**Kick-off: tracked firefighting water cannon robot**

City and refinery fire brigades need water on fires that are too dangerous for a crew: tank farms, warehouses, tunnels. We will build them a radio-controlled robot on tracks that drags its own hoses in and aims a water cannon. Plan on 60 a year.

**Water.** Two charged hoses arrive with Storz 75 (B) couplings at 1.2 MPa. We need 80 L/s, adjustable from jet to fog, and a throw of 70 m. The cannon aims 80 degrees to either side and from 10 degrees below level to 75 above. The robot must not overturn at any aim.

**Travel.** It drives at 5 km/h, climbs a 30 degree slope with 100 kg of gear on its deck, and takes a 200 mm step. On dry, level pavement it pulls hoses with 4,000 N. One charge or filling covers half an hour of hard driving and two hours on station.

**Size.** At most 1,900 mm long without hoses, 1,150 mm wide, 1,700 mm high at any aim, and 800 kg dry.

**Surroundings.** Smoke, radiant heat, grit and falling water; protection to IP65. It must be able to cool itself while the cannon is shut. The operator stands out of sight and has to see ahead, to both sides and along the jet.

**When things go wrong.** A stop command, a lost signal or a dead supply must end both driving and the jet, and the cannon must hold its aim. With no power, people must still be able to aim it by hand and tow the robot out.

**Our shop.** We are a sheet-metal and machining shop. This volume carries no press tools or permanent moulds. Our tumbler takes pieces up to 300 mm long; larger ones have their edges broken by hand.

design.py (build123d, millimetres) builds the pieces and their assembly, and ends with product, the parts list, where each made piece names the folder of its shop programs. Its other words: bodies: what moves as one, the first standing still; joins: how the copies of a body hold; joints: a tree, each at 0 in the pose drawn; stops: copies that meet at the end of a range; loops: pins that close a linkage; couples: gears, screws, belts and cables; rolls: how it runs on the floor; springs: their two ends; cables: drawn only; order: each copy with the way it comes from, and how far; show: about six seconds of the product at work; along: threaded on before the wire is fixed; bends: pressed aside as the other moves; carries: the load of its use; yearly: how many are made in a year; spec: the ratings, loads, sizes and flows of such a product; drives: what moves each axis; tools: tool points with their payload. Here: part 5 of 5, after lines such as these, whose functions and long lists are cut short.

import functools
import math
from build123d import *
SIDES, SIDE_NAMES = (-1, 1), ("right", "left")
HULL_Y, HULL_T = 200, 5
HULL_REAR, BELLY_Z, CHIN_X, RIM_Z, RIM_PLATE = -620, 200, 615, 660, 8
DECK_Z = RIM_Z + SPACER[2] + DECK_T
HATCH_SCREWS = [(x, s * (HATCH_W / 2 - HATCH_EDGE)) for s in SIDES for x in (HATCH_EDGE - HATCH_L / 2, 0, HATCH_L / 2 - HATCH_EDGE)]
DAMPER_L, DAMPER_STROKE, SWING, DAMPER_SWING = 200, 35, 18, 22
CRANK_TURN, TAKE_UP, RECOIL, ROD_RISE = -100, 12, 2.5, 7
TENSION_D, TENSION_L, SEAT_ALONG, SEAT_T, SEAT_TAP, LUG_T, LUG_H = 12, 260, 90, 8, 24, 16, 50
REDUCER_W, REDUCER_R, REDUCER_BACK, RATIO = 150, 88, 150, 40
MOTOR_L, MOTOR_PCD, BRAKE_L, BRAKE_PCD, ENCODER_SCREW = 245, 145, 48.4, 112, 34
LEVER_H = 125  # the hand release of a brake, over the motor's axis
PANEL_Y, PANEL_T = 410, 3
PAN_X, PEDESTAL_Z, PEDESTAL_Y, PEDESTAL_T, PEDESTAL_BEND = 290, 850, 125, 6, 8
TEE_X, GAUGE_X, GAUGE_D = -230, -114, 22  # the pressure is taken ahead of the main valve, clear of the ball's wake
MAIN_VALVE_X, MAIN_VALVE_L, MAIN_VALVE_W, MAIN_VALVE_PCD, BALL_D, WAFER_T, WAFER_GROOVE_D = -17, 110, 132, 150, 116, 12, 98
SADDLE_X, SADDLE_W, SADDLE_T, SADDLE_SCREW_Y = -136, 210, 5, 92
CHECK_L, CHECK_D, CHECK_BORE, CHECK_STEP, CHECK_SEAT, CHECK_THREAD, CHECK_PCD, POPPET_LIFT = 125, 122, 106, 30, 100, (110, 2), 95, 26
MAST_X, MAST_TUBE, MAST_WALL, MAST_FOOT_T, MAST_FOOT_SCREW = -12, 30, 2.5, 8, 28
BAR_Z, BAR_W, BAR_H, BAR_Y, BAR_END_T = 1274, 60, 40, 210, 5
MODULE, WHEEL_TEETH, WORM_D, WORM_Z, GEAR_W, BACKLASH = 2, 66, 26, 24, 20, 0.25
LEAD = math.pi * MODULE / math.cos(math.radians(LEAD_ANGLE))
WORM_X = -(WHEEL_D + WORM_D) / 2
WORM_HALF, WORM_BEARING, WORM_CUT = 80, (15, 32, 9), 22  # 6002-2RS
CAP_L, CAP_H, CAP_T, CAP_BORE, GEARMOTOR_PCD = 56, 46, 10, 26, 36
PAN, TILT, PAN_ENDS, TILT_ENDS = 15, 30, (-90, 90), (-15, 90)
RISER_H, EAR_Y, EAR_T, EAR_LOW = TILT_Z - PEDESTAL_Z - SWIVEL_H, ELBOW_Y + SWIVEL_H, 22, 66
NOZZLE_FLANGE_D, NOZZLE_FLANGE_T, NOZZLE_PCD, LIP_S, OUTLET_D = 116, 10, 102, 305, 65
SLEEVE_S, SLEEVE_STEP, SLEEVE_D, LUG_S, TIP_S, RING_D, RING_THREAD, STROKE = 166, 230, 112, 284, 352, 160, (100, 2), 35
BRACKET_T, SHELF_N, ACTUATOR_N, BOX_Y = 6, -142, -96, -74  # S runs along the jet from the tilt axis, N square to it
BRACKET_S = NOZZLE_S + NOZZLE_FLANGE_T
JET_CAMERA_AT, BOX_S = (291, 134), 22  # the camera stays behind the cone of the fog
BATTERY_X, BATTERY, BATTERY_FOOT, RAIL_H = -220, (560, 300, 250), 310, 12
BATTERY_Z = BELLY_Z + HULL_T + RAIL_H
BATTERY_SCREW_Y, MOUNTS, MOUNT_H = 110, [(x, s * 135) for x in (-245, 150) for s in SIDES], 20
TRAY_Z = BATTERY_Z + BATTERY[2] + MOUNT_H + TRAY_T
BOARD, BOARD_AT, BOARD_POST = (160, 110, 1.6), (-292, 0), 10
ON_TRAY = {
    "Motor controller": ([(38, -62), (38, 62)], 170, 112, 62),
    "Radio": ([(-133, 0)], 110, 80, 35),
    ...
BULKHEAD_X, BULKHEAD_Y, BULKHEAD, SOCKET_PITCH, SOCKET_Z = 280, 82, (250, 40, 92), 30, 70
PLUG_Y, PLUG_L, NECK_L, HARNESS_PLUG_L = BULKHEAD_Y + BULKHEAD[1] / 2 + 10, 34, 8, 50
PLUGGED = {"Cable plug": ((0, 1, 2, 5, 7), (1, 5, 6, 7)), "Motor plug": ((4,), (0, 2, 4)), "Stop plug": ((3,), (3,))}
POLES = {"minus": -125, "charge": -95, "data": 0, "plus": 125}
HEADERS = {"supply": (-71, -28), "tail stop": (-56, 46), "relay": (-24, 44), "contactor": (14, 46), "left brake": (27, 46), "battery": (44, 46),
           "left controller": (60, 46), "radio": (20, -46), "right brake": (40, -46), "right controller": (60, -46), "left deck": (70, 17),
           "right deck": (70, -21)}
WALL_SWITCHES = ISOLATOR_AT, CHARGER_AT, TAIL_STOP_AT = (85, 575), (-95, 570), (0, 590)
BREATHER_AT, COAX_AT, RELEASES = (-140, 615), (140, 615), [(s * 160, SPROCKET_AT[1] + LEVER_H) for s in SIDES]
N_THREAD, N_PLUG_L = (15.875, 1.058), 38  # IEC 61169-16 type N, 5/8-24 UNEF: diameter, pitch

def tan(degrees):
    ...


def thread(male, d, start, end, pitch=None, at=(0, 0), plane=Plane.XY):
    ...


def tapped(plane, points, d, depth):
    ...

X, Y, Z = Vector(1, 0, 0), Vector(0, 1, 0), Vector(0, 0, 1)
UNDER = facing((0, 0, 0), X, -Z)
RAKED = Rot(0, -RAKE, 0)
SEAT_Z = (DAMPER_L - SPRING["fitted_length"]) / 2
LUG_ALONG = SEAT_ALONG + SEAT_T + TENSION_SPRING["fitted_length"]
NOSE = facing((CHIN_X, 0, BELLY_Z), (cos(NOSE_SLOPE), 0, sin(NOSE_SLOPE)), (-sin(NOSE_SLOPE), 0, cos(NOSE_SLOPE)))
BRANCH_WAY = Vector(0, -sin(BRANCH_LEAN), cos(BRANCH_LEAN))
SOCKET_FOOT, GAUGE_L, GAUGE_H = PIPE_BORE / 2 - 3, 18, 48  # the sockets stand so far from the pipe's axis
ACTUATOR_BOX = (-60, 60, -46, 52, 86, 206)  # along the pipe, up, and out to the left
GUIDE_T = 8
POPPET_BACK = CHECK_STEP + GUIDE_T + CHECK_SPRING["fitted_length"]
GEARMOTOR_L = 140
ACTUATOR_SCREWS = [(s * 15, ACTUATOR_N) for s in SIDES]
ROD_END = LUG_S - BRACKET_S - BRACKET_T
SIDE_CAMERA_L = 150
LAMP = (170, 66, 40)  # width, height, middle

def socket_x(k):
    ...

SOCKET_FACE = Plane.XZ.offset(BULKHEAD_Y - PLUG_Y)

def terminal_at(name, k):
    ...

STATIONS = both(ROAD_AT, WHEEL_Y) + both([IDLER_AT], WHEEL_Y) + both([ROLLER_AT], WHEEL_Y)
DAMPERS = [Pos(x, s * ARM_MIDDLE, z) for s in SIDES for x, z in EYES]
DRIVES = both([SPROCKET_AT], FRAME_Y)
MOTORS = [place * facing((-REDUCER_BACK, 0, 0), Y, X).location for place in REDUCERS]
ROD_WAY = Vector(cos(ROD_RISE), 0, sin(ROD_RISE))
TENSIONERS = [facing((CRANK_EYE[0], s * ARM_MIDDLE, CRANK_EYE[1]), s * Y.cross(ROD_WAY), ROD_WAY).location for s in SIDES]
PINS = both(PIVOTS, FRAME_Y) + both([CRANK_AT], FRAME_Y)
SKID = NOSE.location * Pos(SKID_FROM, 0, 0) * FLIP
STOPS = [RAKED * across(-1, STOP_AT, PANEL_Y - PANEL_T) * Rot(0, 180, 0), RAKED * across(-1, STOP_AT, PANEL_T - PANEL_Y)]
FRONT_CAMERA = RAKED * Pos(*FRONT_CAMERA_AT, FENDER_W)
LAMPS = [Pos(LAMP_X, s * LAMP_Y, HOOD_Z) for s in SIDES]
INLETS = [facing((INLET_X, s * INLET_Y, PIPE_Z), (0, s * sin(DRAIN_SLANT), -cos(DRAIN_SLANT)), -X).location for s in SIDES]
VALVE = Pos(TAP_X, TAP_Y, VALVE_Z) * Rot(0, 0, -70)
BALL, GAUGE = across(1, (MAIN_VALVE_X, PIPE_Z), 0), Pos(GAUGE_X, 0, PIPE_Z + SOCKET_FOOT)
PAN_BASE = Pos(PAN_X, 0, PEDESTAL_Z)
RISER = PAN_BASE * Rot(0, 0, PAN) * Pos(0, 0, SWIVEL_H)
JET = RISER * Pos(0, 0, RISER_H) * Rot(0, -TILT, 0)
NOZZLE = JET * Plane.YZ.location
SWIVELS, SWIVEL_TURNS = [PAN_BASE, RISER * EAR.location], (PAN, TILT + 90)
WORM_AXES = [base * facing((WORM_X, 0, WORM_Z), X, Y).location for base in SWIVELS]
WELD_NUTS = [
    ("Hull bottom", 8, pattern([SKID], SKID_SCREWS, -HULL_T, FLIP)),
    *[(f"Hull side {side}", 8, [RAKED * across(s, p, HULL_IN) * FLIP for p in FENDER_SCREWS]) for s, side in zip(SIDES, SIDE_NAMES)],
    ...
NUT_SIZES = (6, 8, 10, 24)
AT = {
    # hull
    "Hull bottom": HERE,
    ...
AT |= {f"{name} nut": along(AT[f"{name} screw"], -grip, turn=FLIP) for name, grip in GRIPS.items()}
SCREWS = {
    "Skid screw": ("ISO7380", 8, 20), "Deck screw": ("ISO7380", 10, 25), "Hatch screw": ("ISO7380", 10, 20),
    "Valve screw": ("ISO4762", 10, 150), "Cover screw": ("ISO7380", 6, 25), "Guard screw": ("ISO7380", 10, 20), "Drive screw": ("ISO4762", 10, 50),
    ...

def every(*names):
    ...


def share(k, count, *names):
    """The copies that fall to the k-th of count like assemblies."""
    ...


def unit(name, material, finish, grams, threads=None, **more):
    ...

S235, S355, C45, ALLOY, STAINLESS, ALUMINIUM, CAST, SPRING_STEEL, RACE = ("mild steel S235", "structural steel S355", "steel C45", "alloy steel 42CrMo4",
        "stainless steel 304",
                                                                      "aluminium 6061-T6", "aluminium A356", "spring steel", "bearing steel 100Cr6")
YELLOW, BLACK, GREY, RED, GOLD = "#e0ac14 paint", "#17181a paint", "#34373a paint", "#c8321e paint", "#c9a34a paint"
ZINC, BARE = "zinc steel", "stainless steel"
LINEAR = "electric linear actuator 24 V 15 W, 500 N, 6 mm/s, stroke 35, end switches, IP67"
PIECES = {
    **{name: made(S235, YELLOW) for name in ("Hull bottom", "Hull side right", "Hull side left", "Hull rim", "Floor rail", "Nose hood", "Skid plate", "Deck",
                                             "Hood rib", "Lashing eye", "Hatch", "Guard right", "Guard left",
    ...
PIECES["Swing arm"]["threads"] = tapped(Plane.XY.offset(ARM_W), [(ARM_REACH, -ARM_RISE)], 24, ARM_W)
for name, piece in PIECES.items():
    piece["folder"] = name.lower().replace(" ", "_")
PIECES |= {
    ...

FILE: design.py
    "Actuator": unit(LINEAR, "aluminium", GREY, 620, tapped(UNDER, [(x, 0) for x, _ in ACTUATOR_SCREWS], 6, 14)),
    "Actuator rod": unit(LINEAR, STAINLESS, BARE, 110, [thread(False, 8, ROD_END, ROD_END - 16)]),
    "Junction box": unit("junction box IP67 with M12 sockets", "aluminium", "#46424a paint", 380),
    "Battery": unit("LiFePO4 battery pack 51.2 V 140 Ah, 200 A, with BMS protection and thermistors", "steel", "#2c3e63 paint", 68000,
                    tapped(Plane.XY.offset(BATTERY[2]), MOUNTS, 6, 14)),
    "Tray mount": unit("rubber anti-vibration mount 25 x 20, M6 stud and socket", "rubber NR", "black rubber", 22,
                       [thread(True, 6, 0, -10), thread(False, 6, MOUNT_H, MOUNT_H - 10)]),
    "Motor controller": unit("brushless motor controller 48 V, 80 A, 120 A peak, CAN, battery current held to 85 A", "aluminium", "aluminium", 1500),
    "Radio": unit("radio control receiver and video link 24 V 12 W, 50 ohm antenna socket", "aluminium", GREY, 420),
    "Converter": unit("DC-DC converter 48 V to 24 V, 30 A, 720 W, 45 A for 5 s", "aluminium", "aluminium", 1250),
    "Contactor": unit("DC contactor 48 V 250 A, coil 24 V", "PBT-GF30 V0", "black plastic", 430),
    "Precharge resistor": unit("aluminium-clad resistor 47 ohm 100 W", "aluminium", "aluminium", 120),
    "Safety relay": unit("two-channel safety relay 24 V 2 W, cross-short monitoring, 4 NO contacts of 8 A", "PC V0", "#e0ac14 plastic", 260),
    "Fuse": unit("ANL fuse 200 A 80 V in a covered holder", "PBT-GF30 V0", "black plastic", 130),
    "Branch fuse": unit("blade fuse 20 A 80 V in a covered holder", "PBT-GF30 V0", "black plastic", 45),
    "Board post": unit("hexagon standoff M3 x 10, male and female", "brass", "brass", 2,
                       [thread(True, 3, 0, -6), thread(False, 3, BOARD_POST, BOARD_POST - 7)]),
    "Deck bulkhead": unit("bulkhead connector block IP67, eight coded M12 sockets and one M23, with its gasket", "PA6-GF30", "black plastic", 700,
                          [thread(False, 12, 0, 9, 1, (socket_x(k), SOCKET_Z), SOCKET_FACE) for k in range(8)] + [thread(True, 23, -NECK_L, -NECK_L - 10, 1)]),
    "Harness plug": unit("M23 power and signal plug, keyed, 10 A", "zinc", "chrome", 90, [thread(False, 23, 0, 11, 1)]),
    "Cable bush": unit("cable grommet bush for a 22 mm hole", "rubber EPDM", "black rubber", 4),

    **{name: unit(f"M12 {kind}, IP67, moulded on its cable", "TPU", "black plastic", 12, [thread(True, 12, 0, -8, 1)])
       for name, kind in zip(PLUGGED, ("plug, A-coded, 4 A", "power and signal plug, Y-coded, 10 A", "plug, B-coded, 4 A"))},
    "Socket cap": unit("M12 x 1 screw cap for an unused socket, IP67, with its seal", "PA6", "black plastic", 2, [thread(True, 12, 0, -8, 1)]),
    "Coax bulkhead": unit("type N bulkhead adapter, 50 ohm, IP67, with its seal", "brass", "chrome", 48,
                          [thread(True, N_THREAD[0], *ends, N_THREAD[1]) for ends in ((0, -21), (4, 16))]),
    "Coax nut": unit("lock nut 5/8-24 UNEF", "brass", "chrome", 3, [thread(False, N_THREAD[0], 0, 3, N_THREAD[1])]),
    "Coax plug": unit("type N plug, 50 ohm, IP67, crimped on its coax", "brass", "chrome", 45, [thread(False, N_THREAD[0], 0, 11, N_THREAD[1])]),
    "Release handle": unit("twist-lock T-handle for a Bowden cable, M16 x 1.5, sealed", STAINLESS, RED, 110, [thread(True, 16, 0, -18, 1.5)]),
    "Release nut": unit("lock nut M16 x 1.5", "brass", "brass", 9, [thread(False, 16, 0, 5, 1.5)]),
    "Isolator": unit("battery isolator switch 48 V 275 A, IP67, with its gasket", "PA6-GF30", "red plastic", 260, [thread(True, 32, 0, -18, 1.5)]),
    "Charging socket": unit("charging socket 60 V 40 A with screw cap, IP67, with its gasket", "PA6-GF30", "black plastic", 120,
                            [thread(True, 32, 0, -18, 1.5)]),
    "Panel nut": unit("lock nut M32 x 1.5", "brass", "brass", 22, [thread(False, 32, 0, 6, 1.5)]),
    "Breather": unit("membrane breather vent M12 x 1.5, IP68, with its seal", STAINLESS, BARE, 12, [thread(True, 12, 0, -10, 1.5)]),
    "Breather nut": unit("lock nut M12 x 1.5", "brass", "brass", 2, [thread(False, 12, 0, 3, 1.5)]),
}

AXES = ("pan", "tilt")
ARMS = [f"{side} {place}" for side in SIDE_NAMES for place in ("front", "middle", "rear")]
CARRIERS = ARMS + [f"{side} idler" for side in SIDE_NAMES]
WHEELS = [f"{arm} wheel" for arm in ARMS] + [f"{side} {kind}" for kind in ("idler", "roller") for side in SIDE_NAMES]
WHEEL_COPIES = every("Road wheel", "Idler", "Top roller")


def point(place, *local):
    return list((place * Pos(*local or (0, 0, 0))).position)


def way(place, x=0, y=0, z=1):
    return list(Vector(point(place, x, y, z)) - place.position)


def nose_seals(k):
    return every("Running seal")[2 * k:2 * k + 2]


def turning(k):
    """What the k-th swivel turns."""
    return share(k, 2, "Swivel sleeve", "Worm wheel", "Slew bearing inner", "Sleeve screw", "Dust seal") + [f"Water seal-{k + 1}"] + nose_seals(k)


BODIES = {
    "frame": ["Hull bottom-1"],
    **{f"{side} sprocket": share(k, 2, "Sprocket", "Sprocket bolt", "Drive shaft", "Drive bearing cone", "Shaft nut", "Drive key", "Reducer output") for k,
       side in enumerate(SIDE_NAMES)},
    **{f"{side} rotor": share(k, 2, "Drive rotor", "Reducer input", "Brake disc") for k, side in enumerate(SIDE_NAMES)},
    **{f"{arm} arm": share(k, 8, "Swing arm", "Pivot bush", "Damper pin") + share(k, 10, "Wheel axle", "Wheel bearing inner", "Bearing spacer", "Axle nut")
       for k, arm in enumerate(CARRIERS)},
    **{f"{side} tensioner": share(k, 2, "Tension bolt", "Tension nut", "Spring seat", "Tension spring", "Retaining nut") for k, side in enumerate(SIDE_NAMES)},
    **{f"{arm} damper": share(k, 6, "Damper", "Preload ring", "Damper spring") for k, arm in enumerate(ARMS)},
    **{f"{arm} rod": share(k, 6, "Damper rod") for k, arm in enumerate(ARMS)},
    **{wheel: [WHEEL_COPIES[k]] + share(k, 10, "Wheel bearing outer") for k, wheel in enumerate(WHEELS)},
    **{f"{side} poppet": share(k, 2, "Check poppet", "Poppet seal", "Check spring") for k, side in enumerate(SIDE_NAMES)},
    "ball": every("Valve ball"),
    "riser": every("Riser", "Swivel liner", "Liner seal") + turning(0)
    + share(1, 2, "Swivel housing", "Swivel cover", "Swivel screw", "Cover screw", "Stop pin", "Grease nipple", "Slew bearing outer", "Worm bearing outer",
            "Motor cap", "Knob cap", "Cap screw", "Worm seal", "Gear motor", "Gear motor screw"),
    "nozzle": every("Outlet elbow", "Nozzle spider", "Baffle stem", "Stem nut", "Baffle", "Nozzle body", "Nozzle bracket", "Nozzle screw", "Actuator",
                    "Actuator screw", "Jet camera",
                    "Jet camera screw", "Junction box", "Junction screw", "Guide ring") + turning(1) + ["Water seal-3", "Running seal-5"],
    "sleeve": every("Pattern sleeve", "Sleeve lug", "Fog ring", "Actuator rod", "Rod screw"),
    **{f"{axis} worm": share(k, 2, "Worm", "Worm bearing inner", "Hand knob", "Knob set screw", "Gear motor shaft") for k, axis in enumerate(AXES)},
}


def hinge(name, on, moves, place, axis=None, **more):
    return {"name": name, "type": "hinge", "on": on, "moves": moves, "at": point(place), "axis": axis or way(place), **more}


def slide(name, on, moves, place, ends, **more):
    return {**hinge(name, on, moves, place), "type": "slide", "range": ends, **more}


JOINTS = [
    *[hinge(f"{side} track", "frame", f"{side} sprocket", DRIVES[k], [0, 1, 0]) for k, side in enumerate(SIDE_NAMES)],
    *[hinge(f"{side} rotor", "frame", f"{side} rotor", MOTORS[k]) for k, side in enumerate(SIDE_NAMES)],
    *[hinge(f"{arm} arm", "frame", f"{arm} arm", AT["Pivot pin"][k], [0, -1, 0], range=[0, SWING]) for k, arm in enumerate(ARMS)],
    *[hinge(f"{arm} damper", f"{arm} arm", f"{arm} damper", DAMPERS[k], [0, 1, 0], range=[0, DAMPER_SWING]) for k, arm in enumerate(ARMS)],
    *[slide(f"{arm} rod", f"{arm} damper", f"{arm} rod", DAMPERS[k], [-DAMPER_STROKE, 0]) for k, arm in enumerate(ARMS)],
    *[hinge(f"{side} idler arm", "frame", f"{side} idler arm", PINS[6 + k], [0, -1, 0], range=[-TAKE_UP, RECOIL]) for k, side in enumerate(SIDE_NAMES)],
    *[hinge(f"{side} tensioner", f"{side} idler arm", f"{side} tensioner", TENSIONERS[k], [0, 1, 0], range=[-TAKE_UP - 2, RECOIL + 1])
      for k, side in enumerate(SIDE_NAMES)],
    *[hinge(wheel, f"{CARRIERS[k]} arm" if k < len(CARRIERS) else "frame", wheel, STATIONS[k], [0, 1, 0]) for k, wheel in enumerate(WHEELS)],
    *[slide(f"{side} check valve", "frame", f"{side} poppet", INLETS[k], [-POPPET_LIFT, 0], holds_by="load") for k, side in enumerate(SIDE_NAMES)],
    hinge("main valve", "frame", "ball", BALL, range=[0, 90]),
    hinge("pan", "frame", "riser", PAN_BASE, range=[end - PAN for end in PAN_ENDS]),
    hinge("tilt", "riser", "nozzle", SWIVELS[1], range=[end - TILT for end in TILT_ENDS]),
    slide("pattern", "nozzle", "sleeve", NOZZLE, [-STROKE, 0]),
    *[hinge(f"{axis} worm", on, f"{axis} worm", WORM_AXES[k]) for k, (axis, on) in enumerate(zip(AXES, ("frame", "riser")))],
]

COUPLES = [
    *[{"follows": f"{side} rotor", "drive": f"{side} track", "ratio": RATIO, "between": share(k, 2, "Reducer input", "Reducer output"), "unit": True} for k,
      side in enumerate(SIDE_NAMES)],
    *[{"follows": wheel, "drive": f"{SIDE_NAMES[s]} track", "between": [WHEEL_COPIES[k], f"Sprocket-{s + 1}"], "belt": f"Track-{s + 1}"} for k,
      wheel in enumerate(WHEELS) for s in [wheel.startswith("left")]],
    *[{"follows": f"{axis} worm", "drive": axis, "ratio": WHEEL_TEETH, "between": share(k, 2, "Worm", "Worm wheel")} for k, axis in enumerate(AXES)],
]


def joined(how, first, *others):
    """Each copy of the first piece with its share of each of the others."""
    count = len(AT[first])
    return [[f"{first}-{k + 1}", other, how] for k in range(count) for other in share(k, count, *others)]


def nuts_on(piece):
    """The weld nuts of that piece."""
    hosts = lambda d: [host for host, size, places in WELD_NUTS if size == d for _ in places]
    return [copy for d in NUT_SIZES for copy, host in zip(every(f"Weld nut M{d}"), hosts(d)) if host == piece]


# MAG welds on the steel, unbroken on the hull; TIG welds on the stainless pipework
JOINS = [
    *[[f"{piece}-1", nut, "weld"] for piece in dict.fromkeys(piece for piece, _, _ in WELD_NUTS) for nut in nuts_on(piece)],
    *[[f"Hull side {side}-1", f"Track frame-{k + 1}", "weld"] for k, side in enumerate(SIDE_NAMES)],
    *joined("weld", "Track frame", "Damper stud", "Guard post", "Roller boss", "Bump post", "Tension lug"),
    *[[f"Hull side {side}-1", peg, "weld"] for k, side in enumerate(SIDE_NAMES) for peg in share(k, 2, "Fender peg")],
    *joined("weld", "Hull bottom", "Hull side right", "Hull side left", "Hull rim", "Floor rail", "Tow eye"),
    *joined("weld", "Hull rim", "Hull side right", "Hull side left"), *joined("weld", "Nose hood", "Hull side right", "Hull side left", "Hood rib"),
    *joined("weld", "Deck", "Lashing eye"), *joined("weld", "Fender right", "Side panel right"), *joined("weld", "Fender left", "Side panel left"),
    *joined("weld", "Mast post", "Mast foot"), *joined("weld", "Mast bar", "Mast post", "Mast brace", "Mast strut", "Bar end", "Spray tab"),
    *joined("weld", "Mast brace", "Brace stub", "Mast strut"), *joined("weld", "Brace stub", "Brace foot"),
    *joined("weld", "Inlet pipe", "Pipe tee", "Cooling tap", "Pipe saddle", "Gauge socket"),
    *[[pipe, flange, "weld"] for pipe, flange in zip(every("Inlet pipe", "Main pipe"), every("Valve flange"))],
    *[["Pipe elbow-1", other, "weld"] for other in every("Main pipe", "Monitor flange")],
    *[[f"Pipe elbow-{k + 2}", other, "weld"] for k in range(2) for other in ("Pipe tee-1", f"Check housing-{k + 1}")],
    *joined("press", "Swing arm", "Pivot bush", "Damper pin"), *joined("press", "Bump post", "Bump sleeve"),
    *joined("press", "Swivel cover", "Stop pin"), *joined("press", "Riser", "Swivel liner"),
    *[[wheel, ring, "press"] for k, wheel in enumerate(WHEEL_COPIES) for ring in share(k, 10, "Wheel bearing outer")],
    *joined("press", "Drive housing", "Drive bearing cup", "Drive seal"),
    *joined("press", "Drive shaft", "Drive bearing cone"),
    *joined("press", "Worm", "Worm bearing inner"), *joined("press", "Swivel housing", "Worm bearing outer"), *joined("press", "Knob cap", "Worm seal"),
    *joined("snap", "Mast foot", "Cable bush"),
    *joined("glue", "Lamp", "Lamp lens"),  # the lamp's maker bonds its lens; it is bought whole
]

PLACE = {copy: place for name in AT for copy, place in zip(every(name), AT[name])}
UP, DOWN, FRONT, BACK = [0, 0, 1], [0, 0, -1], [1, 0, 0], [-1, 0, 0]


def put(names, source, travel):
    return [{"put": names, "from": source, "travel": travel}]


def fit(names, travel, sign=1):
    """Copies that come along their own Z; those that come the same way share a step."""
    steps = {}
    for name in names:
        steps.setdefault(tuple(round(v, 5) + 0.0 for v in way(PLACE[name], z=sign)), []).append(name)
    return [step for source, some in steps.items() for step in put(some, list(source), travel)]


def drive_in(names):
    return fit(names, SCREWS[names[0].rpartition("-")[0]][2] + 2)


def lead_in(names, *moves):
    """Copies that come round a corner: the moves from their place outward."""
    return [{"put": names, "path": [list(move) for move in moves]}]


def stretch_on(names):
    return [{"put": [name], "in_place": "opened"} for name in names]


def aside(name, first, *steps):
    return [{"group": name, "steps": [{"put": first}, *(step for some in steps for step in some)]}]


def flank_steps(k):
    side, out, mine = f"Hull side {SIDE_NAMES[k]}", [0, SIDES[k], 0], lambda *names: share(k, 2, *names)
    return [*aside(side, every(side), fit(nuts_on(side), 10), put(mine("Track frame"), out, 20),
                   fit(mine("Damper stud", "Guard post", "Roller boss", "Bump post", "Fender peg"), 16), put(mine("Tension lug"), out, 20)),
            *put([f"@{side}"], out, 70)]


def drive_steps(k):
    side, out, mine = SIDE_NAMES[k], [0, SIDES[k], 0], lambda *names: share(k, 2, *names)
    cups, cones, inward = mine("Drive bearing cup"), mine("Drive bearing cone"), [0, -SIDES[k], 0]
    return [
        *aside(f"{side} gear motor", mine("Reducer", "Reducer output", "Reducer input"), put(mine("Drive motor", "Drive rotor"), BACK, 60),
               drive_in(mine("Motor screw")),
               put(mine("Brake", "Brake disc"), BACK, 70), drive_in(mine("Brake screw")), put(mine("Encoder"), BACK, 20), drive_in(mine("Encoder screw"))),
        {"put": [f"@{side} gear motor"], "path": [[0, -SIDES[k] * 45, 0], [0, 0, 480]]},
        *aside(f"{side} hub", mine("Drive housing"), put([cups[1], cones[1]], out, 40), put(mine("Drive seal"), out, 15), put(mine("Drive shaft"), out, 290),
               put([cups[0], cones[0]], inward, 180), put(mine("Shaft nut"), inward, 160), put(mine("Drive key"), FRONT, 90),
               put(mine("Housing seal"), inward, 160)),
        *put([f"@{side} hub"], out, 170), *fit(mine("Sealing washer"), 10), *drive_in(mine("Drive screw")),
    ]


def arm_steps(k):
    arm, out, mine = ARMS[k], [0, SIDES[k // 3], 0], lambda *names: share(k, 6, *names)
    return [
        *aside(f"{arm} strut", mine("Damper", "Damper rod"), put(mine("Damper spring"), DOWN, 185), put(mine("Preload ring"), DOWN, 55)),
        *aside(f"{arm} arm", share(k, 8, "Swing arm"), fit(share(k, 8, "Pivot bush"), 30, -1), put([f"@{arm} strut"], UP, 40),
               fit(share(k, 8, "Damper pin"), 65)),
        *put([f"@{arm} arm"], out, 70),
    ]


def tensioner_steps(k):
    """The arm takes its bolt, seat and spring, and is slid forward until the bolt stands in its lug."""
    side, mine, arm = SIDE_NAMES[k], lambda *names: share(k, 2, *names), lambda *names: share(6 + k, 8, *names)
    return [
        *aside(f"{side} tensioner", mine("Tension bolt"), *[fit([name], 200) for name in mine("Tension nut", "Spring seat", "Tension spring")]),
        *aside(f"{side} idler arm", arm("Swing arm"), fit(arm("Pivot bush"), 30, -1), put([f"@{side} tensioner"], list(ROD_WAY), 40),
               fit(arm("Damper pin"), 65)),
        *lead_in([f"@{side} idler arm"], ROD_WAY * -60, Y * SIDES[k] * 70),
    ]


def wheel_steps(k):
    inner, outer = share(k, 10, "Wheel bearing inner"), share(k, 10, "Wheel bearing outer")
    out, inward = way(STATIONS[k]), way(STATIONS[k], z=-1)
    return [*aside(WHEELS[k], [WHEEL_COPIES[k]], put([inner[0], outer[0]], inward, 40), put(share(k, 10, "Bearing spacer"), out, 120),
                   put([inner[1], outer[1]], out, 40)),
            *put([f"@{WHEELS[k]}"], out, 170)]


def rotor_steps(k, casting):
    """The sleeve takes the cover, the bearing and the worm wheel, and is screwed to the casting; the running seals go on after all that must pass them."""
    mine, below = lambda *names: share(k, 2, *names), way(SWIVELS[k], z=-1)
    return [*aside(f"{AXES[k]} cover", mine("Swivel cover"), fit(mine("Stop pin"), 15)),
            *aside(f"{AXES[k]} rotor", mine("Swivel sleeve"), stretch_on([f"Water seal-{k + 1}", *mine("Dust seal")]), put([f"@{AXES[k]} cover"], below, 100),
                   put(mine("Slew bearing inner", "Slew bearing outer"), below, 70), put(mine("Worm wheel"), below, 55), put(casting, way(SWIVELS[k]), 20),
                   drive_in(mine("Sleeve screw")), stretch_on(nose_seals(k)), put(mine("Swivel housing"), below, 70), drive_in(mine("Cover screw")),
                   fit(mine("Grease nipple"), 8))]


def worm_steps(k):
    axis, mine = WORM_AXES[k], lambda *names: share(k, 2, *names)
    inner, outer, ahead, behind = mine("Worm bearing inner"), mine("Worm bearing outer"), way(axis), way(axis, z=-1)
    return [
        {"put": mine("Worm"), "from": behind, "travel": 170, "lead": LEAD, "at": point(axis)},
        *put([inner[0], outer[0]], behind, 45), *put([inner[1], outer[1]], ahead, 15),
        *aside(f"{AXES[k]} motor", mine("Gear motor", "Gear motor shaft"), put(mine("Motor cap"), behind, 20), drive_in(mine("Gear motor screw"))),
        *put([f"@{AXES[k]} motor"], ahead, 15), *put(mine("Knob cap"), behind, 35), *drive_in(mine("Cap screw")), *put(mine("Worm seal"), behind, 30),
        *put(mine("Hand knob"), behind, 22), *drive_in(mine("Knob set screw")),
    ]


def check_steps(k):
    mine = lambda *names: share(k, 2, *names)
    return [*put(mine("Check guide"), BACK, 100), *drive_in(mine("Guide screw")), *put(mine("Check spring"), BACK, 90),
            *aside(f"{SIDE_NAMES[k]} poppet", mine("Check poppet"), stretch_on(mine("Poppet seal"))), *put([f"@{SIDE_NAMES[k]} poppet"], BACK, 110),
            *aside(f"{SIDE_NAMES[k]} seat", mine("Check seat"), stretch_on(mine("Seat seal"))), *put([f"@{SIDE_NAMES[k]} seat"], BACK, 35),
            *put(mine("Hose coupling"), BACK, 30),
            *fit(mine("Drain cock"), 12)]


def fender_steps(k):
    side, out, mine = SIDE_NAMES[k], [0, SIDES[k], 0], lambda *names: share(k, 2, *names)
    inward = [0, -SIDES[k], 0]
    return [*aside(f"{side} fender", every(f"Fender {side}"), fit(nuts_on(f"Fender {side}"), 10), put(every(f"Side panel {side}"), out, 230),
                   fit(mine("Vent screen"), 20, SIDES[k]), drive_in(mine("Screen screw")), fit(mine("Screen nut"), 12),
                   put(mine("Stop station", "Stop button"), inward, 20), drive_in(mine("Stop screw")), put(mine("Camera collar"), out, 20),
                   drive_in(mine("Collar screw")),
                   put(mine("Side camera"), inward, 50), drive_in(mine("Collar set screw")),
                   *[fit(every(name) * k, 25) for name in ("Antenna", "Antenna nut", "Front camera", "Front camera screw", "Front camera nut")]),
            *put([f"@{side} fender"], out, 60), *fit(mine("Fender screw"), PANEL_Y - HULL_Y + 20)]


JET_WAY, OUTWARD = way(NOZZLE), way(SKID)
ORDER = [
    # the hull is welded, then coated
    {"put": every("Hull bottom")}, *put(every("Floor rail"), UP, 460), *put(nuts_on("Hull bottom"), UP, 460),
    *put(every("Tow eye")[:2], OUTWARD, 30), *put(every("Tow eye")[2:], BACK, 30), *flank_steps(0), *flank_steps(1),
    *aside("rim", every("Hull rim"), fit(nuts_on("Hull rim"), 10)), *put(["@rim"], UP, 40), *put(every("Nose hood"), UP, 20),
    *put(every("Hood rib"), FRONT, 20),
    *lead_in(every("Skid plate"), Vector(OUTWARD) * 5, NOSE.x_dir * -40, Vector(OUTWARD) * 90), *drive_in(every("Skid screw")),
    *fit(every("Isolator", "Charging socket", "Breather", "Release handle", "Coax bulkhead"), 45), *put(every("Tail stop", "Tail button"), BACK, 45),
    *lead_in(every("Panel nut", "Breather nut", "Coax nut"), X * 80, Z * 200), *fit(["Coax plug-1"], 14), *lead_in(["Coax plug-2"], X * 80, Z * 200),
    *[step for k in range(2) for step in lead_in(share(k, 2, "Release nut"), X * 80, Y * SIDES[k] * -40, Z * 300)],
    # drives and running gear
    *drive_steps(0), *drive_steps(1), *[step for k in range(len(ARMS)) for step in arm_steps(k)],
    *tensioner_steps(0), *tensioner_steps(1), *fit(every("Retaining nut"), 20), *fit(every("Bump sleeve"), 65),
    *fit(every("Pivot pin"), 112), *fit(every("Pivot nut"), 36), *fit(every("Stud washer"), 18), *fit(every("Stud nut"), 16),
    *fit(every("Wheel axle"), 48),
    *[step for k in range(len(WHEELS)) for step in wheel_steps(k)], *fit(every("Axle nut"), 30),
    *[step for k in range(2) for step in lead_in(share(k, 2, "Sprocket"), Y * SIDES[k] * 16, (60, 0, 90), Y * SIDES[k] * 150)],
    *drive_in(every("Sprocket bolt")),
    *[{"put": [track], "in_place": "wound"} for track in every("Track")],
    *put(every("Guard right"), [0, -1, 0], 50), *put(every("Guard left"), [0, 1, 0], 50), *drive_in(every("Guard screw")),
    *fender_steps(0), *fender_steps(1), *fit(every("Spanner"), 20), *fit(every("Wing screw"), 22),
    # battery and electrics
    *put(every("Battery"), UP, 460), *put(every("Battery screw"), UP, 480), *fit(every("Tray mount"), 12),
    *aside("tray", every("Tray"), fit(every(*ON_TRAY), 20), drive_in(every("Unit screw")), fit(every("Board post"), 10), fit(every("Control board"), 10),
           drive_in(every("Board screw"))),
    *put(["@tray"], UP, 190), *drive_in(every("Tray screw")),
    *put(every("Deck gasket"), UP, 20), *put(every("Gasket spacer")[:-len(HATCH_SCREWS)], UP, 10),
    *aside("deck", every("Deck"), fit(nuts_on("Deck"), 10), put(every("Lashing eye"), UP, 20)), *put(["@deck"], UP, 40), *drive_in(every("Deck screw")),
    *[step for k, side in enumerate(SIDE_NAMES)
      for step in aside(f"{side} bulkhead", share(k, 2, "Deck bulkhead"), fit(share(k, 2, "Harness plug"), 14)) + put([f"@{side} bulkhead"], UP, 65)],
    *drive_in(every("Bulkhead screw")),
    *put(every("Hatch gasket"), UP, 10), *put(every("Gasket spacer")[-len(HATCH_SCREWS):], UP, 10), *put(every("Hatch"), UP, 10),
    *drive_in(every("Hatch screw")),
    # pipework, pedestal and monitor; for work on the drives or the battery they lift off as one, and the deck after them
    *aside("inlets", every("Inlet pipe"), fit(every("Gauge socket"), 20), put(["Valve flange-1"], FRONT, 20), put(every("Cooling tap"), list(BRANCH_WAY), 20),
           put(every("Pipe saddle"), DOWN, 50), put(every("Pipe tee"), BACK, 20), put(["Pipe elbow-2"], [0, -1, 0], 20), put(["Pipe elbow-3"], [0, 1, 0], 20),
           put(every("Check housing"), BACK, 20), check_steps(0), check_steps(1)),
    *aside("outlet", every("Main pipe"), put(["Valve flange-2"], BACK, 20), put(["Pipe elbow-1"], FRONT, 20), put(every("Monitor flange"), UP, 20)),
    *aside("main valve", every("Main valve", "Valve ball"), fit(every("Valve seal"), 10, -1)),
    *aside("pipework", ["@inlets"], put(["@main valve"], FRONT, 250), put(["@outlet"], FRONT, 120), drive_in(every("Valve screw")),
           *[lead_in([nut], -X * 18, -Y * s * SADDLE_W / 2) for s, nut in zip(SIDES, every("Valve nut"))],
           lead_in(every("Valve nut")[2:], -X * 18, Y * 10, Z * 100), fit(every("Pressure sensor"), 15)),
    *aside("liner", every("Swivel liner"), stretch_on(every("Liner seal"))), *aside("riser", every("Riser"), put(["@liner"], way(SWIVELS[1]), 20)),
    *rotor_steps(0, ["@riser"]), *rotor_steps(1, every("Outlet elbow")),
    *aside("pedestal", ["@pipework"], put(every("Pedestal"), UP, 200), put(["@pan rotor"], UP, 20), drive_in(share(0, 2, "Swivel screw")), worm_steps(0),
           put(["@tilt rotor"], way(SWIVELS[1]), 20), drive_in(share(1, 2, "Swivel screw")), worm_steps(1)),
    *put(["@pedestal"], UP, 120), *put(every("Saddle screw"), UP, 800), *put(every("Cooling valve", "Valve coil"), UP, 18),
    *[step for k in range(2) for step in lead_in(share(k, 2, "Pedestal screw"), Z * 60, Y * SIDES[k] * 95, Z * 750)],
    *aside("stem", every("Baffle stem"), fit(every("Nozzle spider"), 26, -1), fit(every("Stem nut"), 20)), *put(["@stem"], JET_WAY, 40),
    *aside("barrel", every("Nozzle body"), stretch_on(["Water seal-3"])), *put(["@barrel"], JET_WAY, 230),
    *aside("bracket", every("Nozzle bracket"), put(every("Actuator", "Actuator rod"), JET_WAY, 20), drive_in(every("Actuator screw")),
           fit(every("Junction box"), 20), drive_in(every("Junction screw")),
           fit(every("Jet camera"), 20), drive_in(every("Jet camera screw"))),
    *put(["@bracket"], JET_WAY, 340), *drive_in(every("Nozzle screw")), *stretch_on(["Running seal-5", *every("Guide ring")]),
    *put(every("Baffle"), JET_WAY, 22), *put(every("Pattern sleeve"), JET_WAY, 170), *put(every("Sleeve lug"), JET_WAY, 60),
    *drive_in(every("Rod screw")), *put(every("Fog ring"), JET_WAY, 55),
    # rails, mast, lamps and cameras
    *put(every("Rear rail"), list(-RAKED.x_axis.direction), 100),
    *aside("mast", every("Mast bar"), put(every("Mast post"), DOWN, 20), put(every("Mast foot"), DOWN, 20), put(every("Mast brace"), DOWN, 20),
           put(every("Brace stub"), DOWN, 20),
           put(every("Brace foot"), DOWN, 20), put(every("Mast strut", "Spray tab"), UP, 80), fit(every("Bar end"), 20), fit(every("Mast camera"), 20),
           drive_in(every("Mast camera screw"))),
    *put(["@mast"], UP, 80), *lead_in(every("Mast screw"), Z * 27, X * -160, Z * 500), *lead_in(every("Mast nut"), Z * -13, X * -160, Z * 550),
    *drive_in(every("Rail screw")), *fit(every("Rail nut"), 16), *fit(every("Cable bush"), 22, -1),
    *fit(every("Spray head"), 25),
    {"put": every("Cooling hose"), "in_place": "threaded"},  # the hose is bent into place and its union nuts are screwed on
    *put(every("Lamp", "Lamp lens"), UP, 20), *drive_in(every("Lamp screw")), *lead_in(every("Lamp nut"), Z * -12, X * -75, Z * 700),
    *fit(every(*PLUGGED, "Socket cap"), 40),
]


# ---------------------------------------------------------------- cables
def lay(d, *corners, body="frame", place=Location()):
    """The way of a cable through the corners, each rounded to three and a half diameters."""
    corners = [Vector(point(place, *corner)) for corner in corners]
    ways = [(b - a).normalized() for a, b in zip(corners, corners[1:])]
    through = [(corners[0], ways[0])]
    for here, before, after in zip(corners[1:], ways, ways[1:]):
        back = 3.5 * d * tan(before.get_angle(after) / 2)
        through += [(here - before * back, before), (here + after * back, after)]
    return [[body, list(at), list(heading)] for at, heading in [*through, (corners[-1], ways[-1])]]


def cable(d, *corners, finish="black rubber", **where):
    return {"d": d, "finish": finish, "through": lay(d, *corners, **where)}


def bridge(d, start, end, z, *via, **more):
    """Up from one terminal, across at the height z, and straight down to the other."""
    return cable(d, start, *[(*corner, z) for corner in (start[:2], *via, end[:2])], end, **more)


def terminal(name, k, copy=0):
    places, _, _, high = ON_TRAY[name]
    return places[copy][0] + terminal_at(name, k)[0], places[copy][1], TRAY_Z + high + 8


def pole(name):
    return BATTERY_X - BATTERY[0] / 2 - 9, POLES[name], BATTERY_Z + BATTERY[2] - 28


def header(name):
    return BOARD_AT[0] + HEADERS[name][0], BOARD_AT[1] + HEADERS[name][1], TRAY_Z + BOARD_POST + BOARD[2]


def stud(at, y=0, z=0):
    return HULL_REAR + 40, at[0] + y, at[1] + z


def plugged(side, k, y):
    """From the k-th plug of a bulkhead straight out to y."""
    return [(BULKHEAD_X + socket_x(k), side * out, DECK_Z + SOCKET_Z) for out in (PLUG_Y + PLUG_L, y)]


def drive_cables(k):
    s, side, on_motor = SIDES[k], SIDE_NAMES[k], lambda along, up, out=0: point(MOTORS[k], SIDES[k] * out, up, -along)
    plug = lambda x: (BULKHEAD_X + x, s * BULKHEAD_Y, DECK_Z - NECK_L - HARNESS_PLUG_L)
    looped = lambda d, start, y, z, turn, low, end, **more: cable(d, start, (*start[:2], z), (-40, s * y, z), (turn, s * y, z), (turn, s * y, low),
                                                                  (*end[:2], low), end, **more)
    sensed, encoder = terminal("Motor controller", 3, k), on_motor(MOTOR_L + BRAKE_L + 13, 28)
    (y, z), abutment = RELEASES[k], on_motor(MOTOR_L + BRAKE_L - 2, LEVER_H)
    return [
        bridge(16, terminal("Motor controller", 4, k), on_motor(135, 88), 622, finish="orange rubber"),
        cable(5, sensed, (*sensed[:2], 582), (95, s * 35, 582), (158, s * 60, 582), (158, s * 60, 455), (*encoder[:2], 425), encoder),
        bridge(5, header(f"{side} controller"), terminal("Motor controller", 2, k), 582, (-90, s * 46), (-50, s * 18), (15, s * 18)),
        bridge(5, header(f"{side} brake"), on_motor(MOTOR_L + BRAKE_L / 2, 45, 45), 560, (-260, s * 142), (110, s * 142)),
        # the two cables to a bulkhead hang in a service loop, 300 longer than their way
        looped(12, header(f"{side} deck"), 20, 620, 480, 505, plug(-5)),
        looped(7, terminal("Radio", k + 2), 38, 640, 440, 545, plug(7), finish="blue rubber"),
        # the Bowden cable of the brake's hand release, and its wire
        cable(6, stud((y, z)), (-545, y, z), (-500, s * 172, z), (50, s * 172, z), (105, abutment[1], z), abutment),
        cable(2, on_motor(MOTOR_L + BRAKE_L - 7, LEVER_H), on_motor(MOTOR_L + 17, LEVER_H), finish="stainless steel"),
    ]


def deck_cables(k):
    s, level, bar = SIDES[k], DECK_Z + SOCKET_Z, BAR_Z + BAR_H / 2
    behind = point(AT["Side camera"][k], 0, 0, -SIDE_CAMERA_L / 2)
    station, lamp = point(STOPS[k], 0, 0, 64), point(LAMPS[k], -22, s * 7, LAMP[2])
    return [
        cable(6, *plugged(s, 1, 170), (60, s * 165, 830), (MAST_X, s * 120, 830), (MAST_X, s * 62, 830), (MAST_X, s * 4, 812), (MAST_X, s * 4, bar - 5),
              (MAST_X, s * 90, bar), (MAST_X, s * (BAR_Y + BAR_END_T), bar)),
        cable(6, *plugged(s, 3, 250), (station[0], s * 305, station[2]), station),
        cable(6, *plugged(s, 5, 225), (behind[0], s * 270, behind[2]), behind),
        cable(6, *plugged(s, 7, 170), (590, s * 170, level), (660, *lamp[1:]), lamp),
    ]


RED_CORE = {"finish": "red rubber"}
PAN_PLUG, TILT_PLUG = point(AT["Gear motor"][0], 0, 0, GEARMOTOR_L), (WORM_HALF + CAP_T + GEARMOTOR_L - 4, EAR_Y - WORM_Z, RISER_H - WORM_X - 7)
AERIAL, EYE, COIL = point(AT["Antenna"][0], -14, 0, 20), point(FRONT_CAMERA, -40, 0, 96), [point(VALVE, 65, y, 15) for y in (-17, -48)]
BOX_MIDDLE, LOOM_N, GAUGE_LEAD = BOX_Y - 17, SHELF_N + 7, point(GAUGE, 0, -11, GAUGE_L + GAUGE_H - 10)
COAX_ENDS = [point(place, 0, 0, N_PLUG_L) for place in AT["Coax plug"]]

# Rails
#   48 V: battery, 51.2 V, 200 A -> isolator -> fuse 200 A -> contactor 250 A -> both motor controllers, in 35 mm2 (16 mm2 from one to the other);
#     they draw 2 x 85 A at most, and the converter 15 A. 47 ohm across the contactor charge their capacitors, and the board closes it only then
#   24 V: fuse -> branch fuse 20 A, in 4 mm2 -> converter, 30 A -> control board; all peaks together are 26.8 A. Ten blade fuses under the hatch guard
#     stop relay (2 A), brakes and contactor (5 A), pan and tilt (7.5 A each), main valve and actuator (5 A), cooling valve (2 A), encoders and sensor (2 A),
#     left and right lamp and cameras (4 A each), and radio (2 A). The logic's 3.3 V stay on the board, and ride out the blowing of a fuse
#   the stop loop: two channels of the safety relay through all three stop buttons. Its four contacts feed brakes and contactor, pan, tilt, and main
#     valve and actuator; a stop drops them all, and the main valve shuts. Cooling spray, lamps, cameras and radio stay on
# Loads and inputs
#   track motors, 70 A, 110 A peak: a motor controller each, 3 x 16 mm2; their encoders go to the same controllers, which the board commands by CAN
#   brakes, 1.3 A each, and contactor coil, 0.5 A: MOSFETs of the board
#   pan and tilt motors, 3.8 A: a MOSFET bridge each on the board, chopped at 7.5 A by its shunt, by the left deck cable and 1.5 mm2 cores
#   main valve, 2.5 A: by the left deck cable; it and the encoders of pan and tilt, 0.1 A, talk RS-485 on a screened pair
#   pattern actuator, 0.7 A: bridge of the board, by the right deck cable and the junction box, which feeds the jet camera too
#   lamps, 1.5 A each, and cooling valve, 0.35 A: MOSFETs of the board, by the deck cables
#   cameras, 0.2 A each: 24 V by the deck cables; their video goes to the radio, 0.5 A, by the blue cables
#   antenna: 50 ohm coax all the way, through a type N bulkhead in the rear wall
#   pressure sensor, 4 to 20 mA: an input of the board, by the right deck cable
#   battery management: CAN to the board; the charging socket goes to the pack's own charge port
# Heat: the drives are rated for short runs (S2, 30 min), and lose their heat through the reducers into the hull, which the spray wets
CABLES = [
    cable(11, stud(ISOLATOR_AT, 7, 5), (-525, *stud(ISOLATOR_AT, 7, 5)[1:]), (*pole("plus")[:2], 490), pole("plus"), **RED_CORE),
    cable(11, stud(ISOLATOR_AT, -7, -5), (-550, *stud(ISOLATOR_AT, -7, -5)[1:]), (*terminal("Fuse", 0)[:2], 582), terminal("Fuse", 0), **RED_CORE),
    bridge(11, terminal("Fuse", 1), terminal("Contactor", 0), 615, **RED_CORE),
    bridge(4, terminal("Precharge resistor", 1), terminal("Contactor", 0), 590, **RED_CORE),
    bridge(4, terminal("Precharge resistor", 0), terminal("Contactor", 2), 590, (-385, 140), (-300, 140), **RED_CORE),
    bridge(11, terminal("Contactor", 2), terminal("Motor controller", 0, 1), 630, **RED_CORE),
    bridge(9, terminal("Motor controller", 0, 1), terminal("Motor controller", 0), 598, **RED_CORE),
    bridge(11, pole("minus"), terminal("Motor controller", 1), 630, (-90, POLES["minus"])),
    bridge(9, terminal("Motor controller", 1), terminal("Motor controller", 1, 1), 598),
    bridge(6, terminal("Fuse", 1), terminal("Branch fuse", 1), 562, **RED_CORE),
    bridge(6, terminal("Branch fuse", 0), terminal("Converter", 0), 576, **RED_CORE),
    bridge(6, pole("minus"), terminal("Converter", 1), 576, (-340, -135)),
    bridge(12, terminal("Converter", 2), header("supply"), 600),
    cable(12, stud(CHARGER_AT), (*pole("charge")[:2], CHARGER_AT[1]), pole("charge")),
    bridge(5, pole("data"), header("battery"), 545, (-480, 62), (-375, 66), (-265, 66)),
    bridge(5, header("contactor"), terminal("Contactor", 1), 592),
    bridge(5, header("radio"), terminal("Radio", 1), 572, (-235, -64), (-185, -60)),
    bridge(12, header("relay"), terminal("Safety relay", 0), 605),
    cable(6, stud(TAIL_STOP_AT), (-400, *TAIL_STOP_AT), (*header("tail stop")[:2], 570), header("tail stop")),
    cable(6, COAX_ENDS[1], (-480, *COAX_AT), (-400, 140, 645), (-215, 130, 645), (*terminal("Radio", 0)[:2], 645), terminal("Radio", 0)),
    *drive_cables(0), *drive_cables(1), *deck_cables(0), *deck_cables(1),
    cable(6, *plugged(-1, 2, 215), (COIL[1][0] - 10, -200, COIL[1][2]), COIL[1], COIL[0]),
    cable(6, *plugged(-1, 0, 180), (GAUGE_X, -180, GAUGE_LEAD[2]), GAUGE_LEAD),
    cable(8, *plugged(1, 0, 185), (MAIN_VALVE_X + ACTUATOR_BOX[1], 185, DECK_Z + SOCKET_Z)),
    cable(6, AERIAL, (-120, *AERIAL[1:]), (-200, 225, 650), (-470, 225, 640), (-560, 208, COAX_AT[1]), (-690, 208, COAX_AT[1]), (-690, *COAX_AT), COAX_ENDS[0]),
    cable(8, *plugged(1, 2, 265), (PAN_PLUG[0], 265, PAN_PLUG[2]), PAN_PLUG),
    cable(6, *plugged(1, 6, 200), (520, 200, DECK_Z + SOCKET_Z), (605, *EYE[1:]), EYE),
    # the two loops at the monitor hang free from their plugs, with slack for the whole of pan and tilt
    {"d": 8, "finish": "black rubber", "through": lay(8, TILT_PLUG, (*TILT_PLUG[:2], 272), (114, 80, 215), (114, 80, 110), (100, 40, 40), (104, 0, 20),
                                                      body="riser", place=RISER)
     + lay(8, (PAN_X + 140, -45, PEDESTAL_Z + 40), (PAN_X + 150, 20, PEDESTAL_Z + 12), (PAN_X + 110, 172, PEDESTAL_Z + 12), *plugged(1, 4, 180)[::-1])},
    {"d": 8, "finish": "black rubber", "through": lay(8, (BOX_S - 54, BOX_MIDDLE, 0), (BOX_S - 95, BOX_MIDDLE, 0), (BOX_S - 125, BOX_MIDDLE, -50),
                                                      body="nozzle", place=JET)
     + lay(8, (PAN_X - 40, -150, PEDESTAL_Z + 50), (PAN_X - 45, -235, PEDESTAL_Z + 10), (PAN_X + 5, -265, PEDESTAL_Z - 35), *plugged(-1, 4, 240)[::-1])},

    cable(5, (BOX_S + 30, BOX_MIDDLE, -42), (BOX_S + 30, BOX_MIDDLE, ACTUATOR_N), (BRACKET_S + 35, BOX_MIDDLE, ACTUATOR_N), (BRACKET_S + 35, -25, ACTUATOR_N),
          body="nozzle", place=JET),
    cable(5, (BOX_S + 54, BOX_MIDDLE, -20), (170, BOX_MIDDLE, -20), (170, BOX_MIDDLE, LOOM_N), (170, 0, LOOM_N),
          *[(JET_CAMERA_AT[0] - back, JET_CAMERA_AT[1], LOOM_N + 6) for back in (46, 26)], body="nozzle", place=JET),
]

product = {
    "name": "Tracked firefighting robot",
    "yearly": 60,
    "pieces": PIECES,
    "bodies": BODIES,
    "joins": JOINS,
    "joints": JOINTS,
    "couples": COUPLES,
    "loops": [{"between": [f"{arm} rod", "frame"], "at": point(DAMPERS[k], 0, 0, DAMPER_L), "axis": [0, 1, 0]} for k, arm in enumerate(ARMS)]
    + [{"between": [f"{side} tensioner", "frame"], "type": "slot", "at": point(TENSIONERS[k], 0, 0, LUG_ALONG + LUG_T / 2), "axis": [0, 1, 0],
        "along": list(ROD_WAY)} for k, side in enumerate(SIDE_NAMES)],
    "stops": [{"joint": f"{side} check valve", "at": at, "between": share(k, 2, *pair)} for k, side in enumerate(SIDE_NAMES)
              for at, pair in ((0, ("Poppet seal", "Check seat")), (-POPPET_LIFT, ("Check poppet", "Check guide")))]
    + [{"joint": f"{arm} arm", "at": SWING, "between": [f"Swing arm-{k + 1}", f"Bump sleeve-{k + 1}"]} for k, arm in enumerate(ARMS)]
    + [{"joint": f"{side} idler arm", "at": at, "between": share(k, 2, stop, "Tension lug")} for k, side in enumerate(SIDE_NAMES)
       for at, stop in ((RECOIL, "Spring seat"), (-TAKE_UP, "Retaining nut"))]
    + [{"joint": axis, "at": end - drawn, "between": [casting, pin]}
       for k, (axis, ends, drawn, casting) in enumerate(zip(AXES, (PAN_ENDS, TILT_ENDS), (PAN, TILT), every("Riser", "Outlet elbow")))
       for end, pin in zip(ends, share(k, 2, "Stop pin"))],
    "bends": [share(k, 2, "Track", "Idler") for k in range(2)],
    "springs": [{"copy": f"Damper spring-{k + 1}", "from": [f"{arm} damper", point(DAMPERS[k], 0, 0, SEAT_Z)],
                 "to": [f"{arm} rod", point(DAMPERS[k], 0, 0, DAMPER_L - SEAT_Z)]} for k, arm in enumerate(ARMS)]
    + [{"copy": f"Tension spring-{k + 1}", "from": ["frame", point(TENSIONERS[k], 0, 0, LUG_ALONG)],
        "to": [f"{side} tensioner", point(TENSIONERS[k], 0, 0, SEAT_ALONG + SEAT_T)]} for k, side in enumerate(SIDE_NAMES)]
    + [{"copy": f"Check spring-{k + 1}", "from": ["frame", point(INLETS[k], 0, 0, CHECK_STEP + GUIDE_T)],
        "to": [f"{side} poppet", point(INLETS[k], 0, 0, POPPET_BACK)]} for k, side in enumerate(SIDE_NAMES)],
    # tracks: 9.5 N m (15 peak) x 40 x 0.95; monitor: 3 N m (6 peak) x 66 x 0.38
    "drives": [{"joint": f"{side} track", "by": share(k, 2, "Drive motor", "Drive rotor"), "rated": 360, "peak": 570, "speed": 600, "brake": True}
               for k, side in enumerate(SIDE_NAMES)]
    + [{"joint": axis, "by": share(k, 2, "Gear motor", "Gear motor shaft"), "rated": 75, "peak": 150, "speed": 18} for k, axis in enumerate(AXES)]
    + [{"joint": "pattern", "by": every("Actuator", "Actuator rod"), "rated": 500, "peak": 700, "speed": 6},
       {"joint": "main valve", "by": every("Main valve", "Valve ball"), "rated": 80, "peak": 100, "speed": 15}],
    "tools": [{"on": "Nozzle body-1", "at": point(NOZZLE, 0, 0, LIP_S), "payload_kg": 3}],  # the water in the nozzle, and a foam tube
    "carries": [{"on": ["Deck-1"], "newtons": 1000}],
    "rolls": {"along": [1, 0, 0], "wheels": [[f"{side} track", f"Sprocket-{k + 1}"] for k, side in enumerate(SIDE_NAMES)]},
    "cables": CABLES,
    "order": ORDER,
    "show": [
        {"move": {"roll": 700, "main valve": 90}, "seconds": 1.5},
        {"move": {"pan": -70, "tilt": 30, "main valve": 0}, "seconds": 1.5},
        {"move": {"pan": 45, "tilt": -15, "pattern": -STROKE, "main valve": 40}, "seconds": 2},
        {"move": {"pan": 0, "tilt": 0, "pattern": 0, "main valve": 0}, "seconds": 1},
    ],
    "spec": {
        "grams": 660000,
        "volts": 48, "watts": 6600, "ip": 65,
        # the narrowest gap is the ring between the baffle and the body's lip
        "flows": [{"of": "water", "bar": 12, "in": point(INLETS[k], 0, 0, CHECK_L + 60), "out": point(NOZZLE, 40, 0, LIP_S + 4), "bore": 8,
                   "open": {f"{side} check valve": -POPPET_LIFT}, "shut": shut}
                  for k, side in enumerate(SIDE_NAMES) for shut in ({f"{side} check valve": 0}, {f"{side} check valve": -POPPET_LIFT, "main valve": 90})],
        # the jet's reaction at 80 L/s and 1 MPa; half the pull of both tracks on each eye; the pump's pressure
        "loads": [{"on": "Nozzle body-1", "newtons": 3600, "way": way(NOZZLE, z=-1), "at": point(NOZZLE, 0, 0, LIP_S)}]
        + [{"on": eye, "newtons": 2650, "way": pull} for eye, pull in zip(every("Tow eye"), (FRONT, FRONT, BACK, BACK))]
        + [{"in": part, "bar": 12} for part in every("Inlet pipe", "Main pipe", "Riser", "Outlet elbow")],
    },
}
